Subject: Camera gantry over a belt conveyor

Hello,

We build inspection cells, each for a single customer, and need a two-axis camera gantry over a belt conveyor, on its own base. The belt brings in two open power electronics assemblies about 330 mm apart and stops. The camera then photographs all of both from above. We expect to build 60 a year.

The assemblies measure up to 230 mm along the belt, 200 mm across and 50 mm high, and weigh 1 kg. The camera is 78 x 94 x 132 mm with four M4 holes in its back. Its lens is 76 mm across and 90 mm long. Allow 2 kg for the pair. One picture covers 120 x 98 mm with the lens 80 to 95 mm above the belt. Some customers have taller parts, so we must be able to shift that height by 20 mm either way when we build.

We want 500 mm of camera travel along the belt. The camera must also come forward until it is 80 mm clear of the belt's edge, so that we can change the lens. A 100 mm step should take half a second, including coming to rest, and long moves should reach 0.8 m/s. If an axis runs on at full speed, the camera must not hit anything hard. Nothing may drop from the guides onto the open boards.

The belt should be at least 1 m long and run at 5 m/min. Customers add lamps and fixtures later, anywhere on the base, without drilling.

Everything must fit a space 1450 mm long, 850 mm deep and 900 mm high, and weigh under 70 kg. The cell is clean, dry and indoors. We supply the guard and the control cabinet, on single-phase 230 V.

We are machinists and fitters. Moulds and press tools are out at this number, and one fitter builds each gantry with hand tools.

Regards

The designer's answer:

**What the camera has to reach**

Two assemblies 330 mm apart and 230 mm long span 560 mm. With a 120 mm picture the lens axis needs 440 mm along the belt, so the 500 mm asked for governs. I take 580 mm, so the parts need not stop exactly in the middle.

Across the belt, a 200 mm part needs the axis 51 mm behind the belt's middle. I make the belt 230 mm wide. For the lens change the axis must go 115 + 80 + 47 = 242 mm forward, which makes 293 mm of travel. I take 350 mm and place most of it in front.

A 100 mm step at 5 m/s² takes 2·√(0.1/5) = 0.28 s, leaving about 0.2 s to settle.

**Which axis carries which**

An arm from one side would leave the front open. From a guide behind the belt it must reach about 400 mm. I take a 40 mm square beam and count on a fifth of a solid bar's 213,000 mm⁴. Then 30 N at the arm's tip bends it 30·400³/(3·70,000·43,000) = 0.21 mm. The same beam held at both ends, 760 mm apart, sags 0.09 mm. The bridge wins, because it settles sooner.

The long axis could lie below, as two long units beside the belt. But most steps run along the belt, and then the whole bridge would make them. So two short units (Y) cross the belt on four legs and carry one long unit (X). Seen at the belts, with rotors, I estimate 4.6 kg moving on X and 9.8 kg on Y.

Driving the bridge at one side would let it rack. Two motors would need to be kept in step electrically. I use one motor and a link shaft, a 14 x 2 mm stainless tube 681 mm long. At 5 m/s² the far side takes about 45 N, or 0.64 N m at the pulley. The shaft twists 644·681/(77,000·2,790) = 0.002 rad, which is 0.03 mm at the belt. The elastomer stars in its two couplings give more, so how square the bridge stays under acceleration is to be tested.

**Covered guides above open boards**

An open ball rail would carry its grease in plain air above the boards. I put the guide inside the beam instead. Each housing is a 40 x 40 mm extrusion with two hardened 6 mm shafts in its side walls. A roller bar runs between them on four sealed track rollers, two on eccentric pins that take out the play. The toothed belt's back covers the slot. X lies on its side, so its slot faces forward and not down.

All three units share one section, one carriage and one pair of end blocks. The shafts slide into seats extruded 0.2 mm oversize, and a lip is then rolled down on each. The end blocks are milled from 6061 in two halves, because the pulley's pocket and bearing seats lie inside.

The belt is 15 mm wide with 5 mm pitch, on 18 teeth: 90 mm a turn, pitch radius 14.3 mm. With drag, I estimate 45 N on X and 90 N on Y at 5 m/s². A 100 W servo gives 0.32 N m, or 22 N directly on the pulley, which is too little. Through a 5:1 planetary reducer at 92 % it gives 100 N, and 300 N at its 0.95 N m peak. At 1 m/s it turns at 3,330 rpm, and it may run to 6,000. The pulley shaft has two 6001 bearings, and a jaw coupling keeps the reducer's shaft free of belt pull. Both axes are level, so neither motor has a brake.

**Running on past the end**

An inductive switch trips 1 mm past the travel, and the drive brakes with 300 N. At 1 m/s X carries 2.3 J and stops in 8 mm. Y carries 4.9 J and stops in 16 mm. The buffers begin 9 and 17 mm after the switch.

Without braking, the 23 mm of free rubber on X (about 96 N/mm) give 7 mm and Y's two 15 mm buffers (90 N/mm each) give 7.4 mm. If the motor still pushes, they give 10.7 and 9.2 mm. Y has 12 mm free before its carriage meets the end block. X has 22 mm between camera and Y carriage, and 21 mm beside the front end blocks.

With 600 mm of travel, X would have only 11 mm there, and 0.3 mm would remain with the motor pushing. So X ends 10 mm sooner on each side, and its buffers stand 33 mm out of the end blocks. Bare rubber of that length would give more and could buckle. A steel sleeve is therefore glued round its first 10 mm, where the rubber can't spread: even 0.2 mm of play lets that part give only 0.3 mm.

**Belt, legs and base**

The belt runs over a stainless bed that lies on two 40 mm grooved rails, and round crowned drums 1,200 mm apart. The legs are bracketed to the rails, so the conveyor braces them. The brackets slide in the legs' grooves, which sets the belt's height against a gauge.

A 90 W motor with a 30:1 worm gearbox gives 12 N m at 45 rpm, so 6.6 m/min. That is 510 N at the belt, where two parts need perhaps 10 N. The inverter's current limit must therefore guard against a jam. A light barrier on a rear leg tells the controller when to stop, and the camera finds the remaining error.

For the base, a 12 mm aluminium plate of 1230 x 640 mm would weigh 25 kg and need drilling for each fixture. I use extruded planks with 5 mm grooves every 40 mm, screwed between a centre strip and side rails. The strip is 80 mm wide and has the same groove on each side of its cable port, so that fixtures hold there too.

**Making it at sixty a year**

Profiles are sawn, drilled in jigs where they need holes, and anodised. An extrusion die serves many housings, and no moulds are needed. End blocks, coupling flanges and drum holders are milled with plain outlines from two sides, and drilled from others where needed. Pulley shafts, pins and drums are turned. The chain arm and switch cams are laser-cut and bent, and the small carriage caps are printed. Buffers and oil stoppers are cut from 12 mm rubber sheet, and the buffer sleeves are sawn from square tube. I buy pulleys, belts, bearings, couplings, reducers, motors, chains, switches and angle brackets.

**Cables, building and service**

The cables to the bridge run in a chain beside the left Y unit, in three bays: motor, feedback, and the thin ones in a braid. Its 68 mm radius is nearly nine times the 7.8 mm motor cable. A smaller chain on top of the bridge takes the camera's two cables. The Y motor's cables drop to the rear.

The fitter screws the base together and builds each roller bar, setting its eccentrics before the carriage plate goes on. The conveyor gets its legs on the bench, then stands on the base. The right Y unit, link shaft, left unit and bridge follow. The left coupling hub is clamped last, through a plugged hole, once the bridge is square. Later the sleeves slide back along the guard tube, and the link shaft lifts out. Resetting an eccentric means opening the unit.

**Against the brief**

- Travel along the belt: met, 580 mm.
- View of both parts: met for parts within 100 mm of the belt's middle. Even if the picture shrank to 37/87 at the top of a 50 mm part, it would reach 87 + 21 = 108 mm across and 290 + 25 = 315 mm along, where 280 are needed. The axis stops 87 mm behind the middle, so the belt's last 28 mm are seen only off-axis.
- Camera clear of the belt: met, 101 mm.
- Camera's four M4 holes: open. The plate is drilled for 40 x 45 mm, but the brief gives no pattern, so the buyer must confirm it before plates are cut.
- Lens height: met, 87 mm where 80 to 95 are asked. A 20 mm shift is met too: the conveyor motor hangs 42 mm above the base, and with the belt 20 mm higher a 50 mm part still passes 17 mm under the lens.
- 100 mm step: 0.28 s of motion; settling is to be tested. The slot weakens the beam in twist, and the lens hangs 83 mm in front of its middle.
- 0.8 m/s with 2 kg: met, 1 m/s.
- Running on: to be tested. By calculation the camera stays clear: at the front corners 21 - 10.7 - 0.3 = 10 mm remain if X's motor keeps pushing. The rubber's stiffness is an estimate. Y's braking has under 1 mm to spare, so any delay in the drive brings in the buffers.
- Nothing dropping: to be tested. The belt leaves 1 mm open on each side of the 17 mm slot, and oiled felts run inside. Each housing also has two 2 mm oiling holes in its floor, and Y's lie above the conveyor, so the felts must be oiled sparingly and with no boards below. Between oilings, a rubber stopper snapped into each floor groove shuts these holes.
- Conveyor: met, 1,200 mm between drums and 6.6 m/min, which the inverter turns down to the 5 asked for.
- Fixtures without drilling: met, in the grooves of the planks and the centre strip.
- Space: met, 1,288 x 760 x 776 mm without loose cables, in 1,450 x 850 x 900 mm.
- Mass: met, about 60 kg of the 70 by estimate, with two parts on the belt.
- Supply: met, single-phase 230 V; the inverter makes the conveyor motor's three phases.
- Tooling and labour: met but for the housings' lips. The tool that rolls them down isn't in the model yet, and its force must be worked out before release. The bearings' 0.01 mm of interference needs only a mounting sleeve and a hammer. A press fit of the four drum journals would need a workshop press, so they slide in and are bonded with retaining compound. The motor's 12 N m load the bond with 12,000/(19·π·38·15) = 0.35 N/mm², and its 22 N m peak with 0.65. That is little for a strong grade, which holds over 15 on steel. One joint needs care: the set screws on the belt's ends take only 0.2 N m with threadlocker, because a full M4 torque would bend the roller bar.

design.py (build123d, millimetres) builds the pieces and their assembly, and ends with product, the parts list, where each made piece names the folder of its shop programs. Part 1 of 4:

FILE: design.py
"""Two-axis camera gantry over a belt conveyor, built from aluminium profiles on a grooved table."""
import math
from collections import defaultdict, namedtuple

from build123d import *


# A hole: tap gives its thread's length as depth; head is a counterbore (across, deep), sink a countersink's diameter,
# slot the way from one end of a slotted hole to the other.
Drilling = namedtuple("Drilling", "at along d depth kind through head sink slot", defaults=("drill", True, None, 0, None))
Groove = namedtuple("Groove", "lip deep half")  # half: its corners (across, below the face) from mouth to floor
Bearing = namedtuple("Bearing", "name bore outside wide")
Chain = namedtuple("Chain", "pitch links wide high radius fixed moving bar teeth separators")  # fixed, moving: its end pivots
XP, XN, YP, YN, UP, DOWN = (1, 0, 0), (-1, 0, 0), (0, 1, 0), (0, -1, 0), (0, 0, 1), (0, 0, -1)
BOTH = (-1, 1)

# ---------------------------------------------------------------- standards
PITCH = {3: 0.5, 4: 0.7, 5: 0.8, 6: 1, 8: 1.25}  # ISO 261
CORE = {3: 2.5, 4: 3.3, 5: 4.2, 6: 5, 8: 6.8}
CLEAR = {3: 3.4, 4: 4.5, 5: 5.5, 6: 6.6, 8: 9}  # ISO 273
SINK = {3: 6.8, 4: 9}  # for ISO 10642
SET_POINT = {4: 2.25, 5: 3.2}  # ISO 4026: across the flat point, at the least
WASHERS = {4: (9, 4.3, 0.8), 5: (10, 5.3, 1), 8: (16, 8.4, 1.6)}  # ISO 7089: outside, bore, thick
LOCK_WASHERS = {5: (10, 5.3, 0.9), 8: (15, 8.4, 1.2)}  # DIN 6798 A, as tightened
LEAD_IN, EDGE = 0.4, 0.3  # chamfers
SLOT_5 = Groove(1.8, 6.35, [(2.5, 0, 0.5), (2.5, 1.8), (5.8, 1.8), (5.8, 3.2), (2.65, 6.35)])  # profile groove 5
SLOT_5_NARROW = Groove(1.8, 6.35, [(2.5, 0, 0.5), (2.5, 1.8), (4.3, 1.8), (4.3, 4.7), (2.65, 6.35)])
SLOT_8 = Groove(4.5, 12.25, [(4, 0, 1), (4, 4.5), (10, 4.5), (10, 8), (5.75, 12.25)])  # profile groove 8
PROFILE = 40
HALF = PROFILE / 2
GROOVE_OFF = 10  # grooves and cores of the slot 5 profiles, from the middle
PROFILE_CORE = 4.3
B6001, B6800, B6902 = Bearing("6001", 12, 28, 8), Bearing("6800", 10, 19, 5), Bearing("6902", 15, 28, 7)
SEAT_K5, SEAT_N7 = 0.01, 0.013  # mean interference of a bearing's turning ring, inner and outer; the standing ring is a push fit
SHEET, SHEET_THICK, PLATE = 1.52, 2.66, 6.35
STRAP, BEND_R = 3.42, 4  # bent brackets

# ---------------------------------------------------------------- table
TABLE_TOP = 40
TABLE_Y, TABLE_DEEP = 10, 640
TABLE_FRONT, TABLE_REAR = TABLE_Y - TABLE_DEEP / 2, TABLE_Y + TABLE_DEEP / 2
PLANK_LONG, PLANK_WIDE, PLANK_HIGH, PLANK_WALL = 535, 160, 26, 2.2  # height and voids
PLANK_GROOVES = (-60, -20, 20, 60)
PLANK_UNDER = (-60, 60)  # grooves in its underside
PLANK_PORT = 40
PLANK_YS = [TABLE_FRONT + (k + 0.5) * PLANK_WIDE for k in range(4)]
STRIP_WIDE, STRIP_WALL, STRIP_PORT, STRIP_GROOVE = 80, 2.5, 33, 30
STRIP_LEDGE, LEDGE_THICK, LEDGE_SCREW = 17, 3, 49  # the planks are screwed down on the ledges
SILL_WIDE, SILL_HIGH, SILL_WALL = 80, 48, 2.5
SILL_GROOVES = (-30, -10, 10, 30)
SIDE_RAIL_X = STRIP_WIDE / 2 + PLANK_LONG + HALF
TABLE_LONG = 2 * (SIDE_RAIL_X + HALF)
TABLE_PORTS = (-SIDE_RAIL_X, -STRIP_PORT, STRIP_PORT, SIDE_RAIL_X)
KEY_HOLE = 7  # to tighten a screw whose head lies in the far groove
PORT_Y, PORT_HOLE, PORT_HEAD, BEZEL, BEZEL_THICK = -10, 32, 40, 44, 0.91

# ---------------------------------------------------------------- legs and brackets
LEG_X, LEG_Y, LEG_LONG = 380, 140, 430
LEG_TOP = TABLE_TOP + LEG_LONG
Bracket = namedtuple("Bracket", "size floor hole thread lugs")  # lugs: on both faces, they centre it in the grooves
BRACKET_40, BRACKET_20 = Bracket(40, 4.5, 30, 5, []), Bracket(20, 2.5, 11, 4, [(2, 5), (16, 19)])
BRACKET_WIDE, BRACKET_WALL, BRACKET_TIP, BRACKET_CAP = 18, 2, 2, 2
LUG_WIDE, LUG_HIGH = 4.9, 0.9

# ---------------------------------------------------------------- linear unit: x toward the drive, z up from its underside
X_HOUSING, Y_HOUSING = 800, 550
X_TRAVEL, Y_TRAVEL = 580, 350
X_POSE, Y_POSE = 110, 115  # carriages from the middle of their housings, along the product's x and y
Y_UNIT_Y = 10
SLOT_WIDE, CAVITY_HALF, CAVITY_FLOOR, THROAT_HALF = 17, 10.7, 8, 9  # cavity
GUIDE_D, GUIDE_Y, GUIDE_Z, GUIDE_SHORT, GUIDE_LEAD_IN = 6, 12, 18, 1, 0.6
GUIDE_PLAY, LIP_ROOT, LIP_TOP, LIP_RELIEF, LIP_ROLLED = 0.2, 12.2, 22.3, 1, 0.4  # a shaft's seat as extruded, and how far its lip is rolled down
OIL_X, OIL_Y, OIL_D = -85, 8.8, 2  # an oiler's needle reaches the felts through the floor grooves
ANCHOR_Y, AXLE_Z = 15, 24
BELT_PITCH, BELT_WIDE, BELT_BACK, BELT_LAND, BELT_TOOTH, BELT_TOOTH_WIDE = 5, 15, 1.17, 0.57, 2, 3  # HTD 5M
PULLEY_TEETH, PULLEY_WIDE, PULLEY_FLANGE, PULLEY_FLANGE_D, PULLEY_HUB = 18, 16, 0.5, 32, 16
PULLEY_DEEP, PULLEY_ROOT, PULLEY_TIP, PULLEY_FLANK = 2.16, 1.6, 0.48, 6  # HTD 5M groove: depth, two radii, degrees
PITCH_R = PULLEY_TEETH * BELT_PITCH / (2 * math.pi)
PULLEY_R = round(PITCH_R - BELT_LAND, 2)
BLOCK_LONG, BLOCK_HIGH, BLOCK_CORNER = 56, 48, 1
POCKET_R, POCKET_DEEP, CHANNEL = 17, 9, (11, 16)  # room for pulley and belt
DRIVE_SEAT_DEEP = B6001.wide + 0.1  # the halves close without pinching the bearings
WINDOW_D, PILOT_D, PILOT_DEEP, SPIGOT_HIGH, PILOT_PLAY = 24, 36, 1.5, 1.3, 0.05
COVER_D, IDLER_BORE, AXLE_SLOT = PILOT_D - 0.4, B6800.outside - SEAT_N7, B6800.bore + 0.1
IDLER_SHOULDER, IDLER_SHOULDER_D, SPACER_D, SPACER_THICK = 2.65, 17.2, 12.8, 1.21  # shoulder and spacers keep the idler in the block's middle
FLANGE_HOLES = [(16 * a, 18 * b) for a in BOTH for b in BOTH]
BLOCK_SCREWS, BLOCK_DOWELS, BLOCK_SCREW_SEAT = [(-22, 20), (22, -20)], [(-22, -20), (22, 20)], 6
ANCHOR_D, ANCHOR_LONG, ANCHOR_NECK, ANCHOR_THREAD, ANCHOR_SCREW, ANCHOR_DRAW = 5.95, 9.5, 3.5, 8, 5, 0.4
TENSION_WAY, TENSION_SEAT, AXLE_LONG = 3, 4.5, 39
DRIVE_KEY = (4, 10, 2.5, 1.8)  # DIN 6885: wide, long, deep in the shaft, deep in the hub
CIRCLIP_GROOVE, CIRCLIP_SLOT = 11.5, 1.1  # DIN 471, 12 x 1
STUB_D, STUB_FROM, STUB_TO = 10, 19, 29
CARRIAGE_LONG, CARRIAGE_UNDER, CARRIAGE_TOP, CARRIAGE_CAP, CAP_SCREW_Z = 140, 40.5, 50, 3, 45.2
CARRIAGE_HALF = HALF - 1  # narrower than its housing: the X carriage passes over the Y carriages
PLATE_LONG = CARRIAGE_LONG - 2 * CARRIAGE_CAP
BAR_HALF, BAR_WIDE, BAR_UNDER, BAR_END_TOP = 67, 15, 22, 27.5
NOSE_FROM, NOSE_UNDER, NOSE_TOP = 63.5, 17, 31  # the bar's ends, which meet a buffer's whole face
KEEL_HALF, KEEL_UNDER, NECK_HALF, NECK_FOOT, NECK_PLAY, SEAT_HALF = 23, 13.5, 15.5, 25, 0.2, 46.5
SEAT_TOP = AXLE_Z + PULLEY_R
BELT_TOP = SEAT_TOP + BELT_LAND + BELT_BACK
SEAT_TEETH = [18.5 + k * BELT_PITCH for k in range(6)]
SEAT_GROOVE, SEAT_MOUTH = 3.2, 4  # the mouth clears the fillets of the belt's teeth
WEDGE_FROM, WEDGE_TAIL, WEDGE_THICK, WEDGE_BEVEL, WEDGE_ANGLE = 20, 1.8, 1.9, 0.8, 20
WEDGE_PLAY, WEDGE_SQUEEZE = 0.7, 0.06  # loose in its way until two set screws press it down
WEDGE_SCREWS = (25, 36)  # 0.2 N m and threadlocker, the two ends in turn; a full M4 torque would bend the roller bar
WAY_WIDE, WAY_CORNER, WAY_TOP = 15.6, 5.5, BELT_TOP + WEDGE_THICK + WEDGE_PLAY  # the wedges' way under the carriage plate
NECK_SCREW, NECK_SEAT, NECK_DOWEL = 5, 19, 12
ROLLER_D, ROLLER_BORE, ROLLER_WIDE, ROLLER_REACH = 17, 5, 8, 10.5  # track roller LFR50/5-6
ROLLER_Y = GUIDE_Y - ROLLER_REACH
PLAIN_X, ECCENTRIC_X, THROW = 34, 54, 0.4
PIN_HEAD_D, PIN_HEAD, PIN_JOURNAL_D, PIN_JOURNAL, PIN_LONG, ECCENTRIC_LONG, ECCENTRIC_SHANK = 7.5, 1.2, 4.98, 7.8, 21, 20.5, 11
PIN_SHANK, PIN_SEAT, PIN_KEY, PIN_SOCKET = 12.5, 5, 2.5, 2.5  # a plain pin's journal runs on into a reamed seat in the bar; 2.7 N m
DRIVER_SLOT, DRIVER_DEEP, PIN_EDGE = 1.2, 1, 0.2
FELT_X, FELT_D, FELT_THICK, FELT_POCKET = 18, 6, 6, 4  # a felt is squeezed by 0.5, less than a shaft's lead-in
BUFFER, BUFFER_HEAD, BUFFER_HEAD_AT = 12, (4, 18), 4
BUFFER_SLEEVE, BUFFER_SLEEVE_WALL = 10, 2  # stiffens the root of an X buffer, of which 23 stay free
# At 1 m/s with 2 kg, X carries 2.3 J and Y 4.9 J: from the switch on, the drive's 300 N stop them in 8 and 16, short of the buffers.
# Unbraked, the X buffer (90 Shore A, 96 N/mm) gives 7 and the two Y buffers (80 Shore A, 90 N/mm each) 7.4; with the drive
# still pushing, 10.7 and 9.2. Before anything hard meets, 21 are free on X and 12 on Y.
TRIP, X_OVERTRAVEL, Y_OVERTRAVEL = 1, 10, 18  # so far past the end of its travel a carriage trips the limit switch, and meets the buffer
X_BUFFER = (X_HOUSING - X_TRAVEL) / 2 - BAR_HALF - X_OVERTRAVEL
Y_BUFFER = (Y_HOUSING - Y_TRAVEL) / 2 - BAR_HALF - Y_OVERTRAVEL

# ---------------------------------------------------------------- drives: z outward along the pulley's axis
COUPLING_D, HUB_LONG, SPIDER_LONG, HUB_SCREW = 30, 10, 10, 10
HUB_BACK = STUB_FROM + 2 * HUB_LONG + SPIDER_LONG
BELL_LONG, BELL_BORE, BELL_SEAT, ADAPTER_THICK, ADAPTER_BORE, HEAD_SEAT = 34, 33, 5, 8, 20, 4.5
ADAPTER_HOLES = [(23 * a, 10 * b) for a in BOTH for b in BOTH]
ACCESS_D, ACCESS_Z = 6, HUB_BACK - HUB_LONG / 2 - HALF
REDUCER_AT = HALF + BELL_LONG + ADAPTER_THICK
REDUCER_PILOT, REDUCER_PILOT_HIGH = 26, 2  # output face of a size 40 planetary reducer
ADAPTER_SEAT = REDUCER_PILOT_HIGH + 0.2
REDUCER_HOLES = [(17, 0), (0, 17), (-17, 0), (0, -17)]
REDUCER_ROUND, REDUCER_LONG, ANGLE_AXIS, ANGLE_FACE = 39, 67, 59, 44
INPUT_SCREW = (6.5, 2, -12)  # clamps the motor's shaft
SERVO_LONG, SERVO_FLANGE, SERVO_SEAM, SERVO_PILOT, SERVO_SHAFT, SERVO_SHAFT_LONG = 107, 6, 70, 30, 8, 25
SERVO_HOLES = [(23 * a * math.sqrt(0.5), 23 * b * math.sqrt(0.5)) for a in BOTH for b in BOTH]  # 46 bolt circle
SOCKET_OUT, SOCKET_Z, SOCKET_APART, SOCKET_MOUTH = 37, 89, 20, 17
LINK_D, LINK_WALL, LINK_FLANGE, LINK_SEAT = 14, 2, 12, 6  # shaft
LINK_LONG = 2 * (LEG_X - HUB_BACK + HUB_LONG) - 1
SLEEVE_D, SLEEVE_LONG, SLEEVE_IN, GUARD_D, GUARD_WALL, GUARD_LAP = 35, 55, 8, 31, 1.5, 18
SLEEVE_BORE, SLEEVE_ACCESS = SLEEVE_D + 0.2, 10
SLEEVE_AT = LINK_FLANGE - SLEEVE_IN + SLEEVE_LONG / 2
CLAMP_ANGLE = 90 + math.degrees(math.asin(HUB_SCREW / (SLEEVE_D / 2 - GUARD_WALL)))  # where a hub's screw aims through the sleeve
GUARD_LONG = 2 * (LEG_X - HALF - LINK_FLANGE + SLEEVE_IN - SLEEVE_LONG + GUARD_LAP)

# ---------------------------------------------------------------- bridge and head
BEAM_REAR = 130
DECK = LEG_TOP + CARRIAGE_TOP
BEAM_Z, BEAM_TOP = DECK + HALF, DECK + PROFILE
HEAD_Y = BEAM_REAR - CARRIAGE_TOP
HEAD_PLATE_WIDE, HEAD_PLATE_HIGH, HEAD_PLATE_STEM, HEAD_SCREW = 116, 38, 60, 50
CAMERA_WIDE, CAMERA_DEEP, CAMERA_HIGH, CAMERA_DROP, CAMERA_CAP = 78, 94, 132, 26, 5
CAMERA_SCREWS = [(20 * a, z) for a in BOTH for z in (0, 45)]
CAMERA_Y = HEAD_Y - PLATE - CAMERA_DEEP / 2
CAMERA_Z = BEAM_Z - CAMERA_DROP
DATA_SOCKET, SUPPLY_SOCKET = (-13, 22), (9, 22)
LENS_D, LENS_LONG, LENS_THREAD = 76, 90, 42  # M42 x 1 mount
X_CHAIN = Chain(20, 37, 20, 16, 38, -258, X_POSE + 20, 0.6, [(0, 7)], [])
Y_CHAIN = Chain(30, 20, 36, 20, 68, -56, 217, 0.35, [(11.7, 5), (1.4, 5), (-10.3, 6)], [6.3, -3.5])  # teeth: (across, wide)
SEPARATOR = 1.2
CHAIN_WALL, CHAIN_FLOOR, CHAIN_SCREWS, CHAIN_BASE, CHAIN_COMB, CHAIN_TIE, COMB_DROP = 1.5, 2.5, (7, 17), 22, 34, 28, 3.3
X_CHAIN_Y, X_CHAIN_Z = BEAM_REAR - GROOVE_OFF, BEAM_TOP + X_CHAIN.high / 2
ARM_TOP = HALF + 2 * X_CHAIN.radius  # above the beam's middle
ARM_WIDE, ARM_FOOT, ARM_SCREWS = 40, 60, [(-10, 72), (10, 72)]
POST_Y, POST_LONG, TIE_ROD = 182, 78, 97
Y_CHAIN_X = -423
Y_CHAIN_Z = DECK + POST_LONG + PLATE + Y_CHAIN.high / 2 - 2 * Y_CHAIN.radius
TRAY_FROM, TRAY_TO, TRAY_WIDE, TRAY_HIGH, TRAY_WALL, TRAY_SCREWS = -82, 330, 40, 20, 3, (-40, 110, 260)
TIE_BLOCK_X, TIE_BLOCK_HIGH = -358, 5
SILL_TIE_X = 603  # relieves the Y motor's plugs
SWITCH_LONG, SWITCH_WIDE, SWITCH_HIGH, SWITCH_NOSE, SWITCH_SCREW, SWITCH_GAP = 27, 10, 6, 5, 14, 1.5
CAM_REACH, CAM_SLOT, Y_CAM_WIDE = 45, 3, 20  # slots set the gap to the switches
X_CAM_WIDE, X_CAM_FOOT, X_CAM_SCREWS = 30, -57, [(-7.5, -48), (7.5, -48)]
X_SWITCH = X_TRAVEL / 2 + X_CAM_WIDE / 2 + TRIP
Y_RANGE = [-Y_TRAVEL / 2 - Y_POSE, Y_TRAVEL / 2 - Y_POSE]
X_RANGE = [-X_TRAVEL / 2 - X_POSE, X_TRAVEL / 2 - X_POSE]
Y_SWITCHES = [POST_Y + end + way * (Y_CAM_WIDE / 2 + TRIP) for end, way in zip(Y_RANGE, BOTH)]
SPLITTER_X, SPLITTER_SIZE, SPLITTER_HIGH, SPLITTER_MOUTH, SPLITTER_AXIS = -130, 32, 14.5, 19, 7  # behind the bridge
SPLITTER_PORTS = {"trunk": (1, GROOVE_OFF), "left": (1, -GROOVE_OFF), "right": (-1, -GROOVE_OFF)}  # end, across
EYE_LONG, EYE_SPAN, EYE_THICK, EYE_SCREW, EYE_LEAD, EYE_ABOVE = 31, (-17, 3), 10.8, 12.7, -12, 12  # light barrier
LEG_EARTH_Z, UNIT_EARTH_Y, RAIL_EARTH_X, BEAM_EARTH_X = 190, 205, 275, -270  # earth studs
LUG, WASHER = 0.8, WASHERS[4][2]

# ---------------------------------------------------------------- conveyor
CONVEYOR_Z = TABLE_TOP + 273
CONVEYOR_HALF = LEG_Y - HALF
DRUM_X, RAIL_LONG = 600, 1134  # the tail drum slides 10 toward the rails, to take the belt
BED_LONG, BED_BEVEL, BED_ANGLE = 1150, 1, 15  # the belt runs onto a bevel
CROSS_XS = (-LEG_X, 0, LEG_X)
CROSS_LONG = 2 * (CONVEYOR_HALF - PROFILE)
BED_SCREW_XS, BED_SCREW_OFF = (-540, -180, 180, 540), 7.5
BAND_WIDE, BAND_THICK = 230, 1.5
DRUM_R, DRUM_LONG, DRUM_BORE, DRUM_SEAT, DRUM_SEAT_DEEP, CROWN, CROWN_LONG = 22.7, 236, 36, 38, 15, 0.3, 60
PLUG_PLAY, DRUM_PLAY = 0.05, 0.4  # for retaining compound; the play at each end takes up the width of the sawn frame
TAIL_LONG, TAIL_THICK, TAIL_SCREWS = 89, 10, (47, 73)
HOLDER_LONG, HOLDER_THICK, HOLDER_SCREWS, HOLDER_SEAT, HOLDER_EDGE = 136, 20, (60, 105), 5, 0.8
TONGUE_WIDE, TONGUE_HIGH, TONGUE_FROM = 7.8, 3, 30
COVER_LONG, COVER_WIDE, COVER_THICK, COVER_PLAY = 124, 25, 1.9, 0.3
MAGNET_D, MAGNET_THICK, MAGNET_XS = 6, 3, (32, 86)  # the cover lifts off the holder's screws
NOTCH_WIDE, NOTCH_DEEP, NOTCH_X = 12, 4, -20  # a fingernail gets under the cover's round end
JACK_GAP, JACK_LONG, JACK_SIZE, JACK_SCREW = 12, 26, 10, 20
JACK_FOOT, JACK_UNDER = 14, -9.5  # its T-foot bears under the groove's lips
GEAR_FLANGE_D, GEAR_FLANGE_THICK, GEAR_FLANGE_BORE, GEAR_PILOT, GEAR_FLANGE_SEAT = 80, 13, 20, 50, 7
GEAR_FLANGE_SCREWS = [(30, 11), (30, -11)]
GEAR_SCREWS = [(0, 32.5), (-32.5, 0), (0, -32.5)]  # 65 bolt circle of a size 28 worm gearbox
GEAR_SHAFT, GEAR_SHAFT_END, GEAR_KEY, GEAR_KEY_AT = 14, 90, (5, 25, 3, 2.3), 70
GEAR_DEEP, GEAR_HIGH, GEAR_SPAN, GEAR_RIM, WORM_OFF = 74, (-45, 52), (-38, 66), 5, 28
MOTOR_D, MOTOR_TOP, MOTOR_FOOT, COWL_FOOT, COWL_WIDE = 110, -55, -189, -231, 118
TERMINAL_OUT, TERMINAL_WIDE, TERMINAL_Z, GLAND_OUT, GLAND_Z, GLAND_LONG = 92, 72, -137, 66, -116, 18
WORK_XS, WORK_Y, WORK_LONG, WORK_DEEP, WORK_HIGH = (-204, 128), -85, 200, 150, 43
BAND_TOP = CONVEYOR_Z + DRUM_R + BAND_THICK

# ---------------------------------------------------------------- holes
PLANK_HOLES = [Drilling((PLANK_LONG / 2, y * PLANK_PORT, -HALF), XN, 6, 16, "tap", False) for y in BOTH]
SIDE_RAIL_HOLES = [Drilling((y - TABLE_Y + s * PLANK_PORT, -HALF, 0), YP, d, deep)
                   for d, deep in ((CLEAR[6], PROFILE), (11, SLOT_8.lip)) for y in PLANK_YS for s in BOTH]
SIDE_RAIL_HOLES += [Drilling((s * TABLE_DEEP / 2, 0, 0), (-s, 0, 0), 8, 20, "tap", False) for s in BOTH]
FRONT_RAIL_HOLES = [Drilling((x, -HALF, 0), YP, KEY_HOLE, PROFILE) for x in TABLE_PORTS]
STRIP_HOLES = [Drilling((s * TABLE_DEEP / 2, y * STRIP_PORT, 0), (-s, 0, 0), 8, 20, "tap", False) for s in BOTH for y in BOTH]
STRIP_HOLES += [Drilling((PORT_Y - TABLE_Y, 0, HALF), DOWN, PORT_HOLE, STRIP_WALL)]
STRIP_HOLES += [Drilling((y + off - TABLE_Y, s * LEDGE_SCREW, HALF - PLANK_HIGH - LEDGE_THICK), UP, CLEAR[5], LEDGE_THICK)
                for s in BOTH for y in PLANK_YS for off in PLANK_UNDER]
SILL_HOLES = [Drilling((x, s * SILL_WIDE / 2, HALF - SILL_HIGH), (0, -s, 0), d, SILL_WALL) for x in TABLE_PORTS for s, d in ((-1, CLEAR[8]), (1, 15))]
RAIL_HOLES = [Drilling((x, -HALF, 0), YP, KEY_HOLE, PROFILE) for x in CROSS_XS]
RAIL_HOLES += [Drilling((x, -BED_SCREW_OFF, HALF), DOWN, 3, SLOT_8.lip, "tap") for x in BED_SCREW_XS]
CROSS_HOLES = [Drilling((s * CROSS_LONG / 2, 0, 0), (-s, 0, 0), 8, 20, "tap", False) for s in BOTH]
BED_HOLES = [Drilling((x, s * (CONVEYOR_HALF - HALF + BED_SCREW_OFF), SHEET_THICK), DOWN, CLEAR[3], SHEET_THICK, sink=SINK[3])
             for x in BED_SCREW_XS for s in BOTH]
CARRIAGE_HOLES = [Drilling((s * NECK_SCREW, 0, CARRIAGE_TOP), DOWN, CLEAR[4], CARRIAGE_TOP - NECK_FOOT, head=(7.5, NECK_SEAT)) for s in BOTH]
CARRIAGE_HOLES += [Drilling((s * NECK_DOWEL, 0, NECK_FOOT), UP, 2.98, 6, "ream", False) for s in BOTH]
CARRIAGE_HOLES += [Drilling((s * x, 0, CARRIAGE_TOP), DOWN, 4, CARRIAGE_TOP - WAY_TOP, "tap") for s in BOTH for x in WEDGE_SCREWS]
CARRIAGE_END_HOLES = [Drilling((s * PLATE_LONG / 2, 0, CAP_SCREW_Z), (-s, 0, 0), 3, 8, "tap", False) for s in BOTH]
CAP_HOLES = [Drilling((CARRIAGE_CAP, 0, CAP_SCREW_Z), XN, CLEAR[3], CARRIAGE_CAP, sink=SINK[3])]
BAR_HOLES = [Drilling((s * NECK_SCREW, 0, KEEL_UNDER), UP, 4, NECK_FOOT - KEEL_UNDER, "tap") for s in BOTH]
BAR_HOLES += [hole for s in BOTH for hole in (
    Drilling((s * NECK_DOWEL, 0, KEEL_UNDER), UP, 3.03, NECK_FOOT - KEEL_UNDER, "ream"),
    Drilling((s * PLAIN_X, ROLLER_Y, BAR_UNDER), UP, 4, SEAT_TOP - BAR_UNDER, "tap", head=(ROLLER_BORE - 0.2, PIN_SEAT + 1)),
    Drilling((s * ECCENTRIC_X, -ROLLER_Y, BAR_UNDER), UP, 4, BAR_END_TOP - BAR_UNDER, "ream"))]
FELT_HOLES = [Drilling((x * FELT_X, s * BAR_WIDE / 2, GUIDE_Z), (0, -s, 0), FELT_D, FELT_POCKET, through=False) for x in BOTH for s in BOTH]
PIN_HOLES = [Drilling((0, 0, -PIN_HEAD), UP, PIN_KEY, PIN_SOCKET + 1, through=False)]
AXLE_HOLES = [Drilling((B6800.bore / 2, 0, s * ANCHOR_Y), XN, 4, B6800.bore, "tap") for s in BOTH]
BELL_HOLES = [Drilling((*p, BELL_LONG), DOWN, CLEAR[4], BELL_LONG, head=(7.5, BELL_SEAT)) for p in FLANGE_HOLES]
BELL_HOLES += [Drilling((*p, BELL_LONG), DOWN, 4, 10, "tap", False) for p in ADAPTER_HOLES]
BELL_HOLES += [Drilling((-HUB_SCREW, BLOCK_HIGH / 2, ACCESS_Z), YN, ACCESS_D, 15, through=False)]
ADAPTER_DRILLINGS = [Drilling((*p, ADAPTER_THICK), DOWN, CLEAR[4], ADAPTER_THICK, head=(7.5, HEAD_SEAT)) for p in ADAPTER_HOLES]
ADAPTER_DRILLINGS += [Drilling((*p, -SPIGOT_HIGH), UP, CLEAR[4], ADAPTER_THICK + SPIGOT_HIGH, head=(7.5, HEAD_SEAT + SPIGOT_HIGH)) for p in REDUCER_HOLES]
LINK_FLANGE_HOLES = [Drilling((*p, LINK_FLANGE), DOWN, CLEAR[4], LINK_FLANGE, head=(7.5, LINK_SEAT)) for p in FLANGE_HOLES]
GUARD_HOLES = [Drilling((s * (GUARD_LONG - GUARD_LAP) / 2, 0, GUARD_D / 2), DOWN, ACCESS_D, 3) for s in BOTH]
SLEEVE_HOLES = [Drilling((x, 0, SLEEVE_D / 2), DOWN, d, 3) for x, d in (((SLEEVE_LONG - GUARD_LAP) / 2, ACCESS_D), (ACCESS_Z - SLEEVE_AT, SLEEVE_ACCESS))]
HEAD_PLATE_HOLES = [Drilling((a * HEAD_SCREW, b * GROOVE_OFF, PLATE), DOWN, CLEAR[5], PLATE) for a in BOTH for b in BOTH]
HEAD_PLATE_HOLES += [Drilling((*p, 0), UP, CLEAR[4], PLATE, sink=SINK[4]) for p in CAMERA_SCREWS]
HEAD_PLATE_HOLES += [Drilling((*p, 0), UP, 4, PLATE, "tap") for p in ARM_SCREWS + X_CAM_SCREWS]
CHAIN_PLATE_HOLES = [Drilling((s * GROOVE_OFF, 0, PLATE), DOWN, CLEAR[4], PLATE) for s in BOTH]
CHAIN_PLATE_HOLES += [Drilling((Y_CHAIN_X + LEG_X, Y_CHAIN.moving - back - POST_Y, PLATE), DOWN, 3, PLATE, "tap") for back in CHAIN_SCREWS]
ARM_HOLES = [Drilling((x, STRAP, z), YN, CLEAR[4], STRAP) for x, z in ARM_SCREWS]
ARM_HOLES += [Drilling((X_CHAIN.moving - X_POSE - back, X_CHAIN_Y - HEAD_Y, ARM_TOP), DOWN, 3, STRAP, "tap") for back in CHAIN_SCREWS]
X_CAM_HOLES = [Drilling((x, STRAP, z), YN, CLEAR[4], STRAP, slot=(0, 0, CAM_SLOT)) for x, z in X_CAM_SCREWS]
Y_CAM_HOLES = [Drilling((0, s * GROOVE_OFF, STRAP), DOWN, CLEAR[4], STRAP, slot=(0, CAM_SLOT, 0)) for s in BOTH]
TRAY_Y, TRAY_Z = (TRAY_FROM + TRAY_TO) / 2, Y_CHAIN_Z - Y_CHAIN.high / 2 - TRAY_WALL
TRAY_HOLES = [Drilling((y - TRAY_Y, TRAY_WALL, LEG_TOP + GROOVE_OFF - TRAY_Z), YN, CLEAR[3], TRAY_WALL, sink=SINK[3]) for y in TRAY_SCREWS]
TRAY_HOLES += [Drilling((Y_CHAIN.fixed - back - TRAY_Y, -Y_CHAIN_X - LEG_X - HALF, TRAY_WALL), DOWN, CLEAR[3], TRAY_WALL) for back in CHAIN_SCREWS]
JACK_HOLES = [Drilling((JACK_SCREW, 0, JACK_SIZE), DOWN, CLEAR[5], JACK_SIZE), Drilling((JACK_SCREW, 0, 0), DOWN, 5, -JACK_UNDER, "tap"),
              Drilling((0, 0, JACK_SIZE / 2), XP, 5, 11, "tap", False)]
MAGNET_HOLES = [Drilling((x, 0, HOLDER_THICK - PILOT_DEEP), DOWN, MAGNET_D + 0.1, MAGNET_THICK, through=False) for x in MAGNET_XS]
MOTOR_HOLDER_HOLES = [Drilling((*p, HOLDER_THICK), DOWN, 6, 12, "tap", False) for p in GEAR_FLANGE_SCREWS]
GEAR_FLANGE_HOLES = [Drilling((*p, GEAR_FLANGE_THICK), DOWN, CLEAR[6], GEAR_FLANGE_THICK, head=(11, GEAR_FLANGE_SEAT)) for p in GEAR_FLANGE_SCREWS]
GEAR_FLANGE_HOLES += [Drilling((*p, GEAR_FLANGE_THICK), DOWN, CLEAR[6], GEAR_FLANGE_THICK) for p in GEAR_SCREWS]


def housing_holes(length):
    holes = [Drilling((s * length / 2, y * ANCHOR_Y, AXLE_Z), (-s, 0, 0), 4, 10, "tap", False) for s in BOTH for y in BOTH]
    return holes + [Drilling((OIL_X, s * OIL_Y, SLOT_5_NARROW.deep), UP, OIL_D, 3) for s in BOTH]


def block_holes(side, driven):
    """Holes of an end block's half; side -1 carries the screw heads, side 1 the threads and dowels."""
    inward, outward, near = (0, -side, 0), (0, side, 0), -BLOCK_LONG / 2
    holes = [Drilling((near, side * ANCHOR_Y, 0), XP, 6, ANCHOR_LONG + 0.5, through=False),
             Drilling((near + ANCHOR_SCREW, side * ANCHOR_Y, -AXLE_Z), UP, CLEAR[4], AXLE_Z / 2),
             Drilling((near + ANCHOR_SCREW, side * ANCHOR_Y, -AXLE_Z / 2), UP, 4, AXLE_Z / 2 - 2.2, "tap")]
    holes += [Drilling((x, 0, z), outward, 3.03 if side < 0 else 2.98, 6, "ream", False) for x, z in BLOCK_DOWELS]
    if side < 0:
        holes += [Drilling((x, -HALF, z), inward, CLEAR[3], HALF, head=(6, BLOCK_SCREW_SEAT)) for x, z in BLOCK_SCREWS]
    else:
        holes += [Drilling((x, 0, z), outward, 3, 8, "tap", False) for x, z in BLOCK_SCREWS]
    holes += [Drilling((x, side * HALF, z), inward, 4, 7.5, "tap", False) for x, z in FLANGE_HOLES]
    if driven:
        return holes
    return holes + [Drilling((-near, side * ANCHOR_Y, 0), XN, CLEAR[4], 21, head=(7.5, TENSION_SEAT))]


def holder_holes(thick, screws):
    return [Drilling((x, 0, thick), DOWN, CLEAR[6], thick + TONGUE_HIGH, head=(11, thick - HOLDER_SEAT)) for x in screws]


# ---------------------------------------------------------------- turned outlines (radius, z) and bent middle lines (y, z)
def stepped(*steps, ends=LEAD_IN):
    """Outline of a shaft from its steps (diameter, from, to), with a chamfer on each corner that stands out."""
    points = []
    for k, (d, z0, z1) in enumerate(steps):
        before, after = (steps[k - 1][0] if k else 0), (steps[k + 1][0] if k + 1 < len(steps) else 0)
        points += [(d / 2 - ends, z0), (d / 2, z0 + ends)] if d - before > 3 * ends else [(d / 2, z0)]
        points += [(d / 2, z1 - ends), (d / 2 - ends, z1)] if d - after > 3 * ends else [(d / 2, z1)]
    return points


BEARING_OUT = POCKET_DEEP + B6001.wide
SHAFT_SEAT = B6001.bore + SEAT_K5
SHAFT_STEPS = [(SHAFT_SEAT, -BEARING_OUT, STUB_FROM), (STUB_D - 0.02, STUB_FROM, STUB_TO)]
DRIVE_SHAFT = stepped((15, -BEARING_OUT - 1, -BEARING_OUT), *SHAFT_STEPS, ends=EDGE)
THROUGH_SHAFT = stepped((STUB_D - 0.02, -STUB_TO, -STUB_FROM), (15, -STUB_FROM, -BEARING_OUT), *SHAFT_STEPS, ends=EDGE)
AXLE_COLLAR = IDLER_SHOULDER - 0.05
IDLER_AXLE = stepped((B6800.bore, -AXLE_LONG / 2, -AXLE_COLLAR), (12.5, -AXLE_COLLAR, AXLE_COLLAR), (B6800.bore, AXLE_COLLAR, AXLE_LONG / 2), ends=EDGE)
ANCHOR_STUD = stepped((4, -ANCHOR_THREAD, 0), (ANCHOR_D, 0, ANCHOR_LONG))
ANCHOR_FLANK = ANCHOR_SCREW + SET_POINT[4] / 2 - ANCHOR_DRAW  # the point draws the block home on this 45 degree flank, and stays off the neck
ANCHOR_WAIST = [(ANCHOR_D / 2, ANCHOR_SCREW - 2.5), (ANCHOR_NECK / 2, ANCHOR_SCREW - 2.5), (ANCHOR_NECK / 2, ANCHOR_FLANK),
                (ANCHOR_D / 2, ANCHOR_FLANK + (ANCHOR_D - ANCHOR_NECK) / 2)]
RELIEF_D, RELIEF_WIDE = 3, 1.5  # behind an M4 thread
ROLLER_PIN = stepped((PIN_HEAD_D, -PIN_HEAD, 0), (PIN_JOURNAL_D, 0, PIN_SHANK), (4, PIN_SHANK, PIN_LONG), ends=PIN_EDGE)
ECCENTRIC_BLANK = stepped((PIN_HEAD_D, -PIN_HEAD, 0), (6, 0, PIN_JOURNAL), (3.97, PIN_JOURNAL, ECCENTRIC_LONG), ends=0.1)
DRUM = [(DRUM_R - CROWN, -DRUM_LONG / 2), (DRUM_R, CROWN_LONG - DRUM_LONG / 2), (DRUM_R, DRUM_LONG / 2 - CROWN_LONG), (DRUM_R - CROWN, DRUM_LONG / 2)]
DRUM_END = DRUM_LONG / 2 - CONVEYOR_HALF  # journals count from the rail's outer face
JOURNAL_STEPS = [(DRUM_SEAT - PLUG_PLAY, DRUM_END - DRUM_SEAT_DEEP, DRUM_END), (18.5, DRUM_END, -DRUM_PLAY), (B6902.bore + SEAT_K5, -DRUM_PLAY, B6902.wide)]
JOURNAL = stepped(*JOURNAL_STEPS)
DRIVE_JOURNAL = stepped(*JOURNAL_STEPS, (GEAR_SHAFT - 0.02, B6902.wide, GEAR_SHAFT_END))
GEAR_FLANGE = stepped((PILOT_D - PILOT_PLAY, -SPIGOT_HIGH, 0), (GEAR_FLANGE_D, 0, GEAR_FLANGE_THICK),
                      (GEAR_PILOT - PILOT_PLAY, GEAR_FLANGE_THICK, GEAR_FLANGE_THICK + 2))
CAM_FACE = HALF + SWITCH_HIGH + SWITCH_GAP + STRAP / 2  # from the housing's middle
ARM_LINE = [(STRAP / 2, ARM_FOOT), (STRAP / 2, ARM_TOP - STRAP / 2), (CARRIAGE_TOP, ARM_TOP - STRAP / 2)]
X_CAM_LINE = [(STRAP / 2, X_CAM_FOOT), (STRAP / 2, -CAM_FACE), (CAM_REACH, -CAM_FACE)]
Y_CAM_LINE = [(-CARRIAGE_HALF, STRAP / 2), (CAM_FACE, STRAP / 2), (CAM_FACE, -CAM_REACH)]


# ================================================================ features that many pieces share
def outline(points):
    """A sketch through corners (x, y) or (x, y, radius)."""
    with BuildSketch() as shape:
        Polygon(*[p[:2] for p in points], align=None)
        for radius in sorted({p[2] for p in points if len(p) > 2}):
            spots = [p[:2] for p in points if p[2:] == (radius,)]
            fillet([v for v in shape.vertices() if any(math.dist((v.X, v.Y), s) < 1e-4 for s in spots)], radius)
    return shape.sketch


def symmetric(half):
    return half + [(-x, *rest) for x, *rest in half[::-1]]


def block(xs, ys, zs, mode=Mode.ADD):
    with Locations(tuple(sum(span) / 2 for span in (xs, ys, zs))):
        Box(*(abs(b - a) for a, b in (xs, ys, zs)), mode=mode)


def rod(d, start, end, at=(0, 0, 0), along=UP, mode=Mode.ADD):
    with Locations(Plane(at, z_dir=along).offset((start + end) / 2)):
        Cylinder(d / 2, abs(end - start), mode=mode)


def bore(d, start, end, at=(0, 0, 0), along=UP):
    rod(d, start, end, at, along, Mode.SUBTRACT)


def countersink(d, at, along, deep):
    with Locations(Plane(at, z_dir=along).offset(deep / 2)):
        Cone(d / 2, d / 2 - deep, deep, mode=Mode.SUBTRACT)


def seat(d, deep, at, along):
    """A fitting bore with its lead-in."""
    bore(d, 0, deep, at, along)
    countersink(d + 2 * LEAD_IN, at, along, LEAD_IN)


def turned(points, mode=Mode.ADD):
    revolve(Plane.XZ * outline([(0, points[0][1]), *points, (0, points[-1][1])]), Axis.Z, mode=mode)


def drilled(holes):
    for hole in holes:
        if hole.slot:
            with BuildSketch(Plane(hole.at, x_dir=hole.slot, z_dir=hole.along)) as way:
                SlotCenterToCenter(Vector(hole.slot).length, hole.d)
            extrude(way.sketch, amount=hole.depth, mode=Mode.SUBTRACT)
        else:
            bore(hole.d, 0, hole.depth, hole.at, hole.along)
        if hole.kind == "tap" and not hole.through:
            bore(CORE[hole.d], 0, hole.depth + 3 * PITCH[hole.d], hole.at, hole.along)
        if hole.kind == "ream" and not hole.through:
            bore(round(hole.d - 0.2, 1), 0, hole.depth + 1, hole.at, hole.along)
        if hole.head:
            bore(hole.head[0], 0, hole.head[1], hole.at, hole.along)
        if hole.sink:
            countersink(hole.sink, hole.at, hole.along, (hole.sink - hole.d) / 2)


def extrusion(section, length, holes=()):
    """A length of profile along x, about its middle."""
    with BuildPart() as piece:
        extrude(Plane.YZ.offset(-length / 2) * section, amount=length, dir=XP)
        drilled(holes)
    return piece.part


def flat(shape, thick, holes=()):
    with BuildPart() as piece:
        extrude(shape, amount=thick, dir=UP)
        drilled(holes)
    return piece.part


def disc(d, hole=0):
    with BuildSketch() as shape:
        Circle(d / 2)
        if hole:
            Circle(hole / 2, mode=Mode.SUBTRACT)
    return shape.sketch


def bent(line, wide, holes):
    """A strip of sheet, bent square at each corner of its middle line."""
    ways = [(Vector(b) - Vector(a)).normalized() for a, b in zip(line, line[1:])]
    lefts = [Vector(-w.Y, w.X) * (STRAP / 2) for w in ways]
    sides = []
    for s in BOTH:
        corners = [(*tuple(Vector(p) + (m + n) * s)[:2], BEND_R + STRAP * (a.cross(b).Z * s < 0))
                   for p, m, n, a, b in zip(line[1:], lefts, lefts[1:], ways, ways[1:])]
        sides.append([tuple(Vector(line[0]) + lefts[0] * s)[:2], *corners, tuple(Vector(line[-1]) + lefts[-1] * s)[:2]])
    return extrusion(outline(sides[0] + sides[1][::-1]), wide, holes)


# ================================================================ extruded sections
def groove(form, at, along):
    """Corners of a T-groove in a face that runs along the given way, with the metal on its left."""
    (x, y), (ax, ay) = at, along
    return [(x + a * ax - d * ay, y + a * ay + d * ax, *r) for a, d, *r in symmetric(form.half)[::-1]]


def grooved_box(wide, high, corner, form, across, upright):
    w, h = wide / 2, high / 2
    return outline([(-w, -h, corner), *[p for x in across for p in groove(form, (x, -h), (1, 0))],
                    (w, -h, corner), *[p for y in upright for p in groove(form, (w, y), (0, 1))],
                    (w, h, corner), *[p for x in across for p in groove(form, (-x, h), (-1, 0))],
                    (-w, h, corner), *[p for y in upright for p in groove(form, (-w, -y), (0, -1))]])


def leg_section():
    pair = (-GROOVE_OFF, GROOVE_OFF)
    quarter = [(2.6, 18.2), (2.6, 16.2), (6.35, 12.45), (6.35, 6.35, 3), (12.45, 6.35), (16.2, 2.6), (18.2, 2.6)]
    with BuildSketch() as section:
        add(grooved_box(PROFILE, PROFILE, 2, SLOT_5, pair, pair))
        add(outline(symmetric(quarter + [(x, -y, *r) for x, y, *r in quarter[::-1]])), mode=Mode.SUBTRACT)
        with GridLocations(2 * GROOVE_OFF, 2 * GROOVE_OFF, 2, 2):
            Circle(PROFILE_CORE / 2, mode=Mode.SUBTRACT)
    return section.sketch


def post_section():
    with BuildSketch() as section:
        add(grooved_box(PROFILE, HALF, 2, SLOT_5, (-GROOVE_OFF, GROOVE_OFF), (0,)))
        add(outline(symmetric([(2.6, 8.2), (2.6, 6.2), (6.35, 2.45), (6.35, -2.45), (2.6, -6.2), (2.6, -8.2)])), mode=Mode.SUBTRACT)
        with GridLocations(2 * GROOVE_OFF, 0, 2, 1):
            Circle(PROFILE_CORE / 2, mode=Mode.SUBTRACT)
    return section.sketch


def rail_section():
    with BuildSketch() as section:
        add(grooved_box(PROFILE, PROFILE, 3, SLOT_8, (0,), (0,)))
        Circle(CORE[8] / 2, mode=Mode.SUBTRACT)
        with GridLocations(30, 30, 2, 2):
            RectangleRounded(5.6, 5.6, 1, mode=Mode.SUBTRACT)
    return section.sketch


def deck(wide, high, grooves, corner, under=()):
    """Outside of a profile that has no grooves in its sides; the top face lies at y = 0."""
    return outline([(-wide / 2, -high, corner), *[p for x in under for p in groove(SLOT_5_NARROW, (x, -high), (1, 0))],
                    (wide / 2, -high, corner), (wide / 2, 0, corner),
                    *[p for x in grooves[::-1] for p in groove(SLOT_5_NARROW, (x, 0), (-1, 0))], (-wide / 2, 0, corner)])


def ceiling(grooves, wall):
    """The top of a void, which keeps an even wall round the grooves above it."""
    return [(x + a, y) for x in grooves for a, y in symmetric([(-6.3, -wall), (-6.3, -5.5), (-3.5, -8.3)])]


def plank_section():
    floor, edge, web, boss = PLANK_WALL - PLANK_HIGH, PLANK_WIDE / 2 - PLANK_WALL, PLANK_WALL / 2, 5.5
    beside = lambda s: [(PLANK_PORT + s * boss, floor), (PLANK_PORT + s * boss, boss - HALF, 4),
                        (PLANK_PORT + s * web, boss - HALF), (PLANK_PORT + s * web, -PLANK_WALL)]
    outer = [*beside(1), *ceiling(PLANK_GROOVES[3:], PLANK_WALL), (edge, -PLANK_WALL), (edge, floor),
             *[(x, -PLANK_HIGH - y) for x, y in ceiling(PLANK_UNDER[1:], PLANK_WALL)[::-1]]]
    with BuildSketch() as section:
        add(deck(PLANK_WIDE, PLANK_HIGH, PLANK_GROOVES, 0.5, PLANK_UNDER))
        add(outline(symmetric([*beside(-1), *ceiling(PLANK_GROOVES[2:3], PLANK_WALL)[::-1]])), mode=Mode.SUBTRACT)
        for s in BOTH:
            add(outline([(s * x, *rest) for x, *rest in outer]), mode=Mode.SUBTRACT)
        with Locations(*[(s * PLANK_PORT, -HALF) for s in BOTH]):
            Circle(CORE[6] / 2, mode=Mode.SUBTRACT)
    return section.sketch


def sill_section():
    edge, floor = SILL_WIDE / 2 - SILL_WALL, SILL_WALL - SILL_HIGH
    top = ceiling(SILL_GROOVES, SILL_WALL)[3:-3]
    with BuildSketch() as section:
        add(deck(SILL_WIDE, SILL_HIGH, SILL_GROOVES, 2))
        add(outline([(-edge, floor), (-edge, top[0][1]), *top, (edge, top[0][1]), (edge, floor)]), mode=Mode.SUBTRACT)
    return section.sketch


def strip_section():
    side, ledge, room = STRIP_WIDE / 2, HALF - PLANK_HIGH, HALF - STRIP_WALL
    wall, boss = side - STRIP_WALL, 6.5
    top = [(x, HALF + y) for x, y in ceiling((STRIP_GROOVE,), STRIP_WALL)[2::-1]]
    with BuildSketch() as section:
        add(outline(symmetric([(side, -HALF, 1), (side, ledge - LEDGE_THICK), (side + STRIP_LEDGE, ledge - LEDGE_THICK, 1),
                               (side + STRIP_LEDGE, ledge, 1), (side, ledge), (side, HALF, 1),
                               *groove(SLOT_5_NARROW, (STRIP_GROOVE, HALF), (-1, 0))])))
        add(outline(symmetric([(wall, -room), (wall, -boss), (STRIP_PORT - boss, -boss, 6), (STRIP_PORT - boss, boss, 6),
                               (wall, boss), (wall, top[0][1]), *top])), mode=Mode.SUBTRACT)
        with GridLocations(2 * STRIP_PORT, 0, 2, 1):
            Circle(CORE[8] / 2, mode=Mode.SUBTRACT)
    return section.sketch


def housing_section(rolled=True):
    """As extruded, each shaft's seat has play and its upper lip stands open; a wheel in the relief above rolls it down on the shaft."""
    lip, roof, wall, relief = SLOT_WIDE / 2, PROFILE - 2.5, HALF - 2.5, LIP_TOP + LIP_RELIEF
    with BuildSketch() as section:
        add(outline(symmetric([
            *groove(SLOT_5_NARROW, (GROOVE_OFF, 0), (1, 0)), (HALF, 0, 2), *groove(SLOT_5_NARROW, (HALF, GROOVE_OFF), (0, 1)),
            (HALF, PROFILE, 2), (lip + 4, PROFILE), (lip + 3.5, PROFILE - 0.5), (lip, PROFILE - 0.5, 0.5), (lip, roof), (THROAT_HALF, roof - 1),
            (THROAT_HALF, relief + CAVITY_HALF - THROAT_HALF), (CAVITY_HALF, relief), (LIP_ROOT, relief, 0.4), (LIP_ROOT, LIP_TOP, 0.4),
            (CAVITY_HALF, LIP_TOP - LIP_ROLLED * rolled), (CAVITY_HALF, CAVITY_FLOOR, 3)])))
        with Locations(*[(s * (wall + THROAT_HALF + 2) / 2, (roof + AXLE_Z + 4) / 2) for s in BOTH]):  # closed chambers, against twist
            RectangleRounded(wall - THROAT_HALF - 2, roof - AXLE_Z - 4, 1, mode=Mode.SUBTRACT)
        radius = (GUIDE_D if rolled else GUIDE_D + GUIDE_PLAY) / 2
        with Locations(*[(s * GUIDE_Y, GUIDE_Z) for s in BOTH]):
            Circle(radius, mode=Mode.SUBTRACT)
        if not rolled:
            with Locations((0, GUIDE_Z + radius / 2)):
                Rectangle(2 * GUIDE_Y, radius, mode=Mode.SUBTRACT)
        with Locations(*[(s * ANCHOR_Y, AXLE_Z) for s in BOTH]):
            Circle(CORE[4] / 2, mode=Mode.SUBTRACT)
    return section.sketch


def carriage_section():
    return outline(symmetric([(BAR_WIDE / 2, NECK_FOOT), (BAR_WIDE / 2, CARRIAGE_UNDER), (CARRIAGE_HALF, CARRIAGE_UNDER, 0.5),
                              (CARRIAGE_HALF, CARRIAGE_TOP, 1), *groove(SLOT_5_NARROW, (GROOVE_OFF, CARRIAGE_TOP), (-1, 0))]))


# ================================================================ table and legs
def make_table_plank():
    return extrusion(plank_section(), PLANK_LONG, PLANK_HOLES)


def make_table_side_rail():
    return extrusion(rail_section(), TABLE_DEEP, SIDE_RAIL_HOLES)


def make_table_front_rail():
    return extrusion(rail_section(), TABLE_LONG, FRONT_RAIL_HOLES)


def make_centre_strip():
    return extrusion(strip_section(), TABLE_DEEP, STRIP_HOLES)


def make_rear_sill():
    return extrusion(sill_section(), TABLE_LONG, SILL_HOLES)


def bezel_shape():
    with BuildSketch() as shape:
        RectangleRounded(BEZEL, BEZEL, 1)
        Circle(PORT_HOLE / 2 + 0.25, mode=Mode.SUBTRACT)
    return shape.sketch


def make_port_bezel():
    return flat(bezel_shape(), BEZEL_THICK)


def make_leg():
    return extrusion(leg_section(), LEG_LONG)


# ================================================================ linear unit
def housing_piece(length, rolled=True):
    return extrusion(housing_section(rolled), length, housing_holes(length))


def make_x_housing():
    return housing_piece(X_HOUSING)


def make_y_housing():
    return housing_piece(Y_HOUSING)


def guide_shaft(housing):
    with BuildPart() as shaft:
        add(extrusion(disc(GUIDE_D), housing - GUIDE_SHORT))
        chamfer(shaft.edges().filter_by(GeomType.CIRCLE), GUIDE_LEAD_IN)
    return shaft.part


def make_x_guide_shaft():
    return guide_shaft(X_HOUSING)


def make_y_guide_shaft():
    return guide_shaft(Y_HOUSING)


def block_shape():
    with BuildSketch() as shape:
        RectangleRounded(BLOCK_LONG, BLOCK_HIGH, BLOCK_CORNER)
    return shape.sketch


def buffer_shape(reach):
    """A rubber buffer: its T-head lies between the halves of an end block, whose face is at x = 0."""
    with BuildSketch() as shape:
        with Locations((BUFFER_HEAD_AT, 0)):
            SlotOverall(BUFFER_HEAD[1], BUFFER_HEAD[0], rotation=90)
            Rectangle(reach + BUFFER_HEAD_AT, BUFFER, align=(Align.MAX, Align.CENTER))
    return shape.sketch


def make_x_buffer():
    return flat(buffer_shape(X_BUFFER), BUFFER)


def make_y_buffer():
    return flat(buffer_shape(Y_BUFFER), BUFFER)


def make_buffer_sleeve():
    """Sawn from square tube; the root of an X buffer can't spread in it, so only the rubber in front of it gives."""
    outside = BUFFER + 2 * BUFFER_SLEEVE_WALL
    with BuildSketch() as section:
        RectangleRounded(outside, outside, 1)
        Rectangle(BUFFER, BUFFER, mode=Mode.SUBTRACT)
    return extrusion(section.sketch, BUFFER_SLEEVE)


def block_half(side, driven):
    """Half an end block, about the pulley's axis (y); the split face is y = 0 and the housing lies toward -x."""
    outward, inward = (0, side, 0), (0, -side, 0)
    with BuildPart() as half:
        extrude(Plane.XZ * block_shape(), amount=HALF, dir=outward)
        chamfer(half.faces().filter_by(Axis.Y).edges(), EDGE)
        with BuildSketch(Plane.XZ):
            Circle(POCKET_R) if driven else SlotCenterToCenter(2 * TENSION_WAY, 2 * POCKET_R)
            with Locations(*[(0, s * sum(CHANNEL) / 2) for s in BOTH]):
                Rectangle(BLOCK_LONG, CHANNEL[1] - CHANNEL[0], align=(Align.MAX, Align.CENTER))
        extrude(amount=POCKET_DEEP, dir=outward, mode=Mode.SUBTRACT)
        extrude(Plane.XZ * Pos(-BLOCK_LONG / 2, 0) * buffer_shape(1), amount=BUFFER / 2, dir=outward, mode=Mode.SUBTRACT)
        if driven:
            seat(B6001.outside, DRIVE_SEAT_DEEP, (0, side * POCKET_DEEP, 0), outward)
            bore(WINDOW_D, 0, HALF, along=outward)
        else:
            with BuildSketch(Plane.XZ):
                SlotCenterToCenter(2 * TENSION_WAY, AXLE_SLOT)
            extrude(amount=HALF, dir=outward, mode=Mode.SUBTRACT)
        seat(PILOT_D, PILOT_DEEP, (0, side * HALF, 0), inward)
        drilled(block_holes(side, driven))
    return half.part


def make_drive_block_cover():
    return block_half(-1, True)


def make_drive_block_base():
    return block_half(1, True)


def make_idler_block_cover():
    return block_half(-1, False)


def make_idler_block_base():
    return block_half(1, False)


def make_cover_disc():
    return flat(disc(COVER_D), SHEET)


def thread_relief(z):
    revolve(Plane.XZ * outline([(RELIEF_D / 2, z), (2.1, z), (2.1, z + RELIEF_WIDE), (RELIEF_D / 2, z + RELIEF_WIDE)]), Axis.Z, mode=Mode.SUBTRACT)


def driver_slot(z):
    block((-5, 5), (-DRIVER_SLOT / 2, DRIVER_SLOT / 2), (z - DRIVER_DEEP, z + DRIVER_DEEP), Mode.SUBTRACT)


def make_anchor_stud():
    with BuildPart() as stud:
        turned(ANCHOR_STUD)
        revolve(Plane.XZ * outline(ANCHOR_WAIST), Axis.Z, mode=Mode.SUBTRACT)
        thread_relief(-RELIEF_WIDE)
        driver_slot(ANCHOR_LONG)
    return stud.part


def keyway(key, shaft_d, z):
    wide, long, deep, _ = key
    with BuildSketch(Plane.YZ.offset(shaft_d / 2 - deep)) as way:
        with Locations((0, z)):
            SlotOverall(long, wide, rotation=90)
    extrude(way.sketch, amount=wide, mode=Mode.SUBTRACT)


def pulley_shaft(points):
    with BuildPart() as shaft:
        turned(points)
        extrude(Plane.XY.offset(BEARING_OUT) * disc(15, CIRCLIP_GROOVE), amount=CIRCLIP_SLOT, mode=Mode.SUBTRACT)
        keyway(DRIVE_KEY, B6001.bore, 0)
    return shaft.part


def make_drive_shaft():
    return pulley_shaft(DRIVE_SHAFT)


def make_through_shaft():
    return pulley_shaft(THROUGH_SHAFT)


def make_idler_axle():
    with BuildPart() as axle:
        turned(IDLER_AXLE)
        drilled(AXLE_HOLES)
    return axle.part


def spacer_shape():
    return disc(SPACER_D, B6800.bore + 0.2)


def make_idler_spacer():
    return flat(spacer_shape(), SPACER_THICK)


def make_roller_bar():
    nose = [(NOSE_FROM, BAR_UNDER), (NOSE_FROM, NOSE_UNDER), (BAR_HALF, NOSE_UNDER), (BAR_HALF, NOSE_TOP), (NOSE_FROM, NOSE_TOP), (NOSE_FROM, BAR_END_TOP)]
    side = [(KEEL_HALF, KEEL_UNDER), (KEEL_HALF, BAR_UNDER), *nose,
            (SEAT_HALF, BAR_END_TOP), (SEAT_HALF, SEAT_TOP), (NECK_HALF + NECK_PLAY, SEAT_TOP), (NECK_HALF + NECK_PLAY, NECK_FOOT)]
    with BuildPart() as bar:
        with BuildSketch(Plane.XZ.offset(-BAR_WIDE / 2)):
            add(outline(symmetric(side)))
            with Locations(*[(s * x, SEAT_TOP) for s in BOTH for x in SEAT_TEETH]):
                SlotOverall(2 * PULLEY_DEEP, SEAT_GROOVE, rotation=90, mode=Mode.SUBTRACT)
                RegularPolygon(SEAT_MOUTH / 2, 4, mode=Mode.SUBTRACT)
        extrude(amount=BAR_WIDE)
        drilled(BAR_HOLES + FELT_HOLES)
        for s in BOTH:
            seat(ROLLER_BORE, PIN_SEAT, (s * PLAIN_X, ROLLER_Y, BAR_UNDER), UP)
    return bar.part


def make_roller_pin():
    with BuildPart() as pin:
        turned(ROLLER_PIN)
        thread_relief(PIN_SHANK)
        drilled(PIN_HOLES)
        hexagon(PIN_KEY, -PIN_HEAD, PIN_SOCKET - PIN_HEAD)
    return pin.part


def make_eccentric_pin():
    with BuildPart() as pin:
        turned(ECCENTRIC_BLANK)
        extrude(Pos(THROW, 0) * disc(10, PIN_JOURNAL_D), amount=PIN_JOURNAL, mode=Mode.SUBTRACT)
        driver_slot(ECCENTRIC_LONG)
    return pin.part


def make_oil_felt():
    return flat(disc(FELT_D), FELT_THICK)


def make_oil_stopper():
    """Snaps into a floor groove and shuts the oiling hole; the part that stands out is there to pull it by."""
    lip, deep = SLOT_5_NARROW.lip, SLOT_5_NARROW.deep
    return extrusion(outline(symmetric([(2.5, -1.5), (2.5, lip), (2.85, lip), (2.5, deep)])), BUFFER)


def wedge_shape():
    side, tail = BELT_WIDE / 2, PLATE_LONG / 2 + WEDGE_TAIL
    return outline([(WEDGE_FROM, -side, 3), (tail, -side, 1), (tail, side, 1), (WEDGE_FROM, side, 3)])


def make_belt_wedge():
    """Screwed down on a belt's end, it keeps the teeth in the roller bar's seat; with the cap off, its tail stands out of the carriage."""
    run = WEDGE_BEVEL / math.tan(math.radians(WEDGE_ANGLE))
    with BuildPart() as wedge:
        add(flat(wedge_shape(), WEDGE_THICK))
        extrude(Plane.XZ * outline([(WEDGE_FROM, 0), (WEDGE_FROM + run, 0), (WEDGE_FROM, WEDGE_BEVEL)]), amount=BELT_WIDE, both=True, mode=Mode.SUBTRACT)
    return wedge.part


def make_carriage_plate():
    with BuildPart() as plate:
        add(extrusion(carriage_section(), PLATE_LONG, CARRIAGE_HOLES + CARRIAGE_END_HOLES))
        for s in BOTH:  # of the rib only a neck stays, which reaches into the housing between the belt's ends
            block((s * NECK_HALF, s * PLATE_LONG), (-WAY_WIDE / 2, WAY_WIDE / 2), (0, CARRIAGE_UNDER), Mode.SUBTRACT)
            with BuildSketch(Plane.XY.offset(CARRIAGE_UNDER)):
                with Locations((s * (NECK_HALF + PLATE_LONG / 2), 0)):
                    RectangleRounded(PLATE_LONG, WAY_WIDE, WAY_CORNER)
            extrude(amount=WAY_TOP - CARRIAGE_UNDER, mode=Mode.SUBTRACT)
    return plate.part
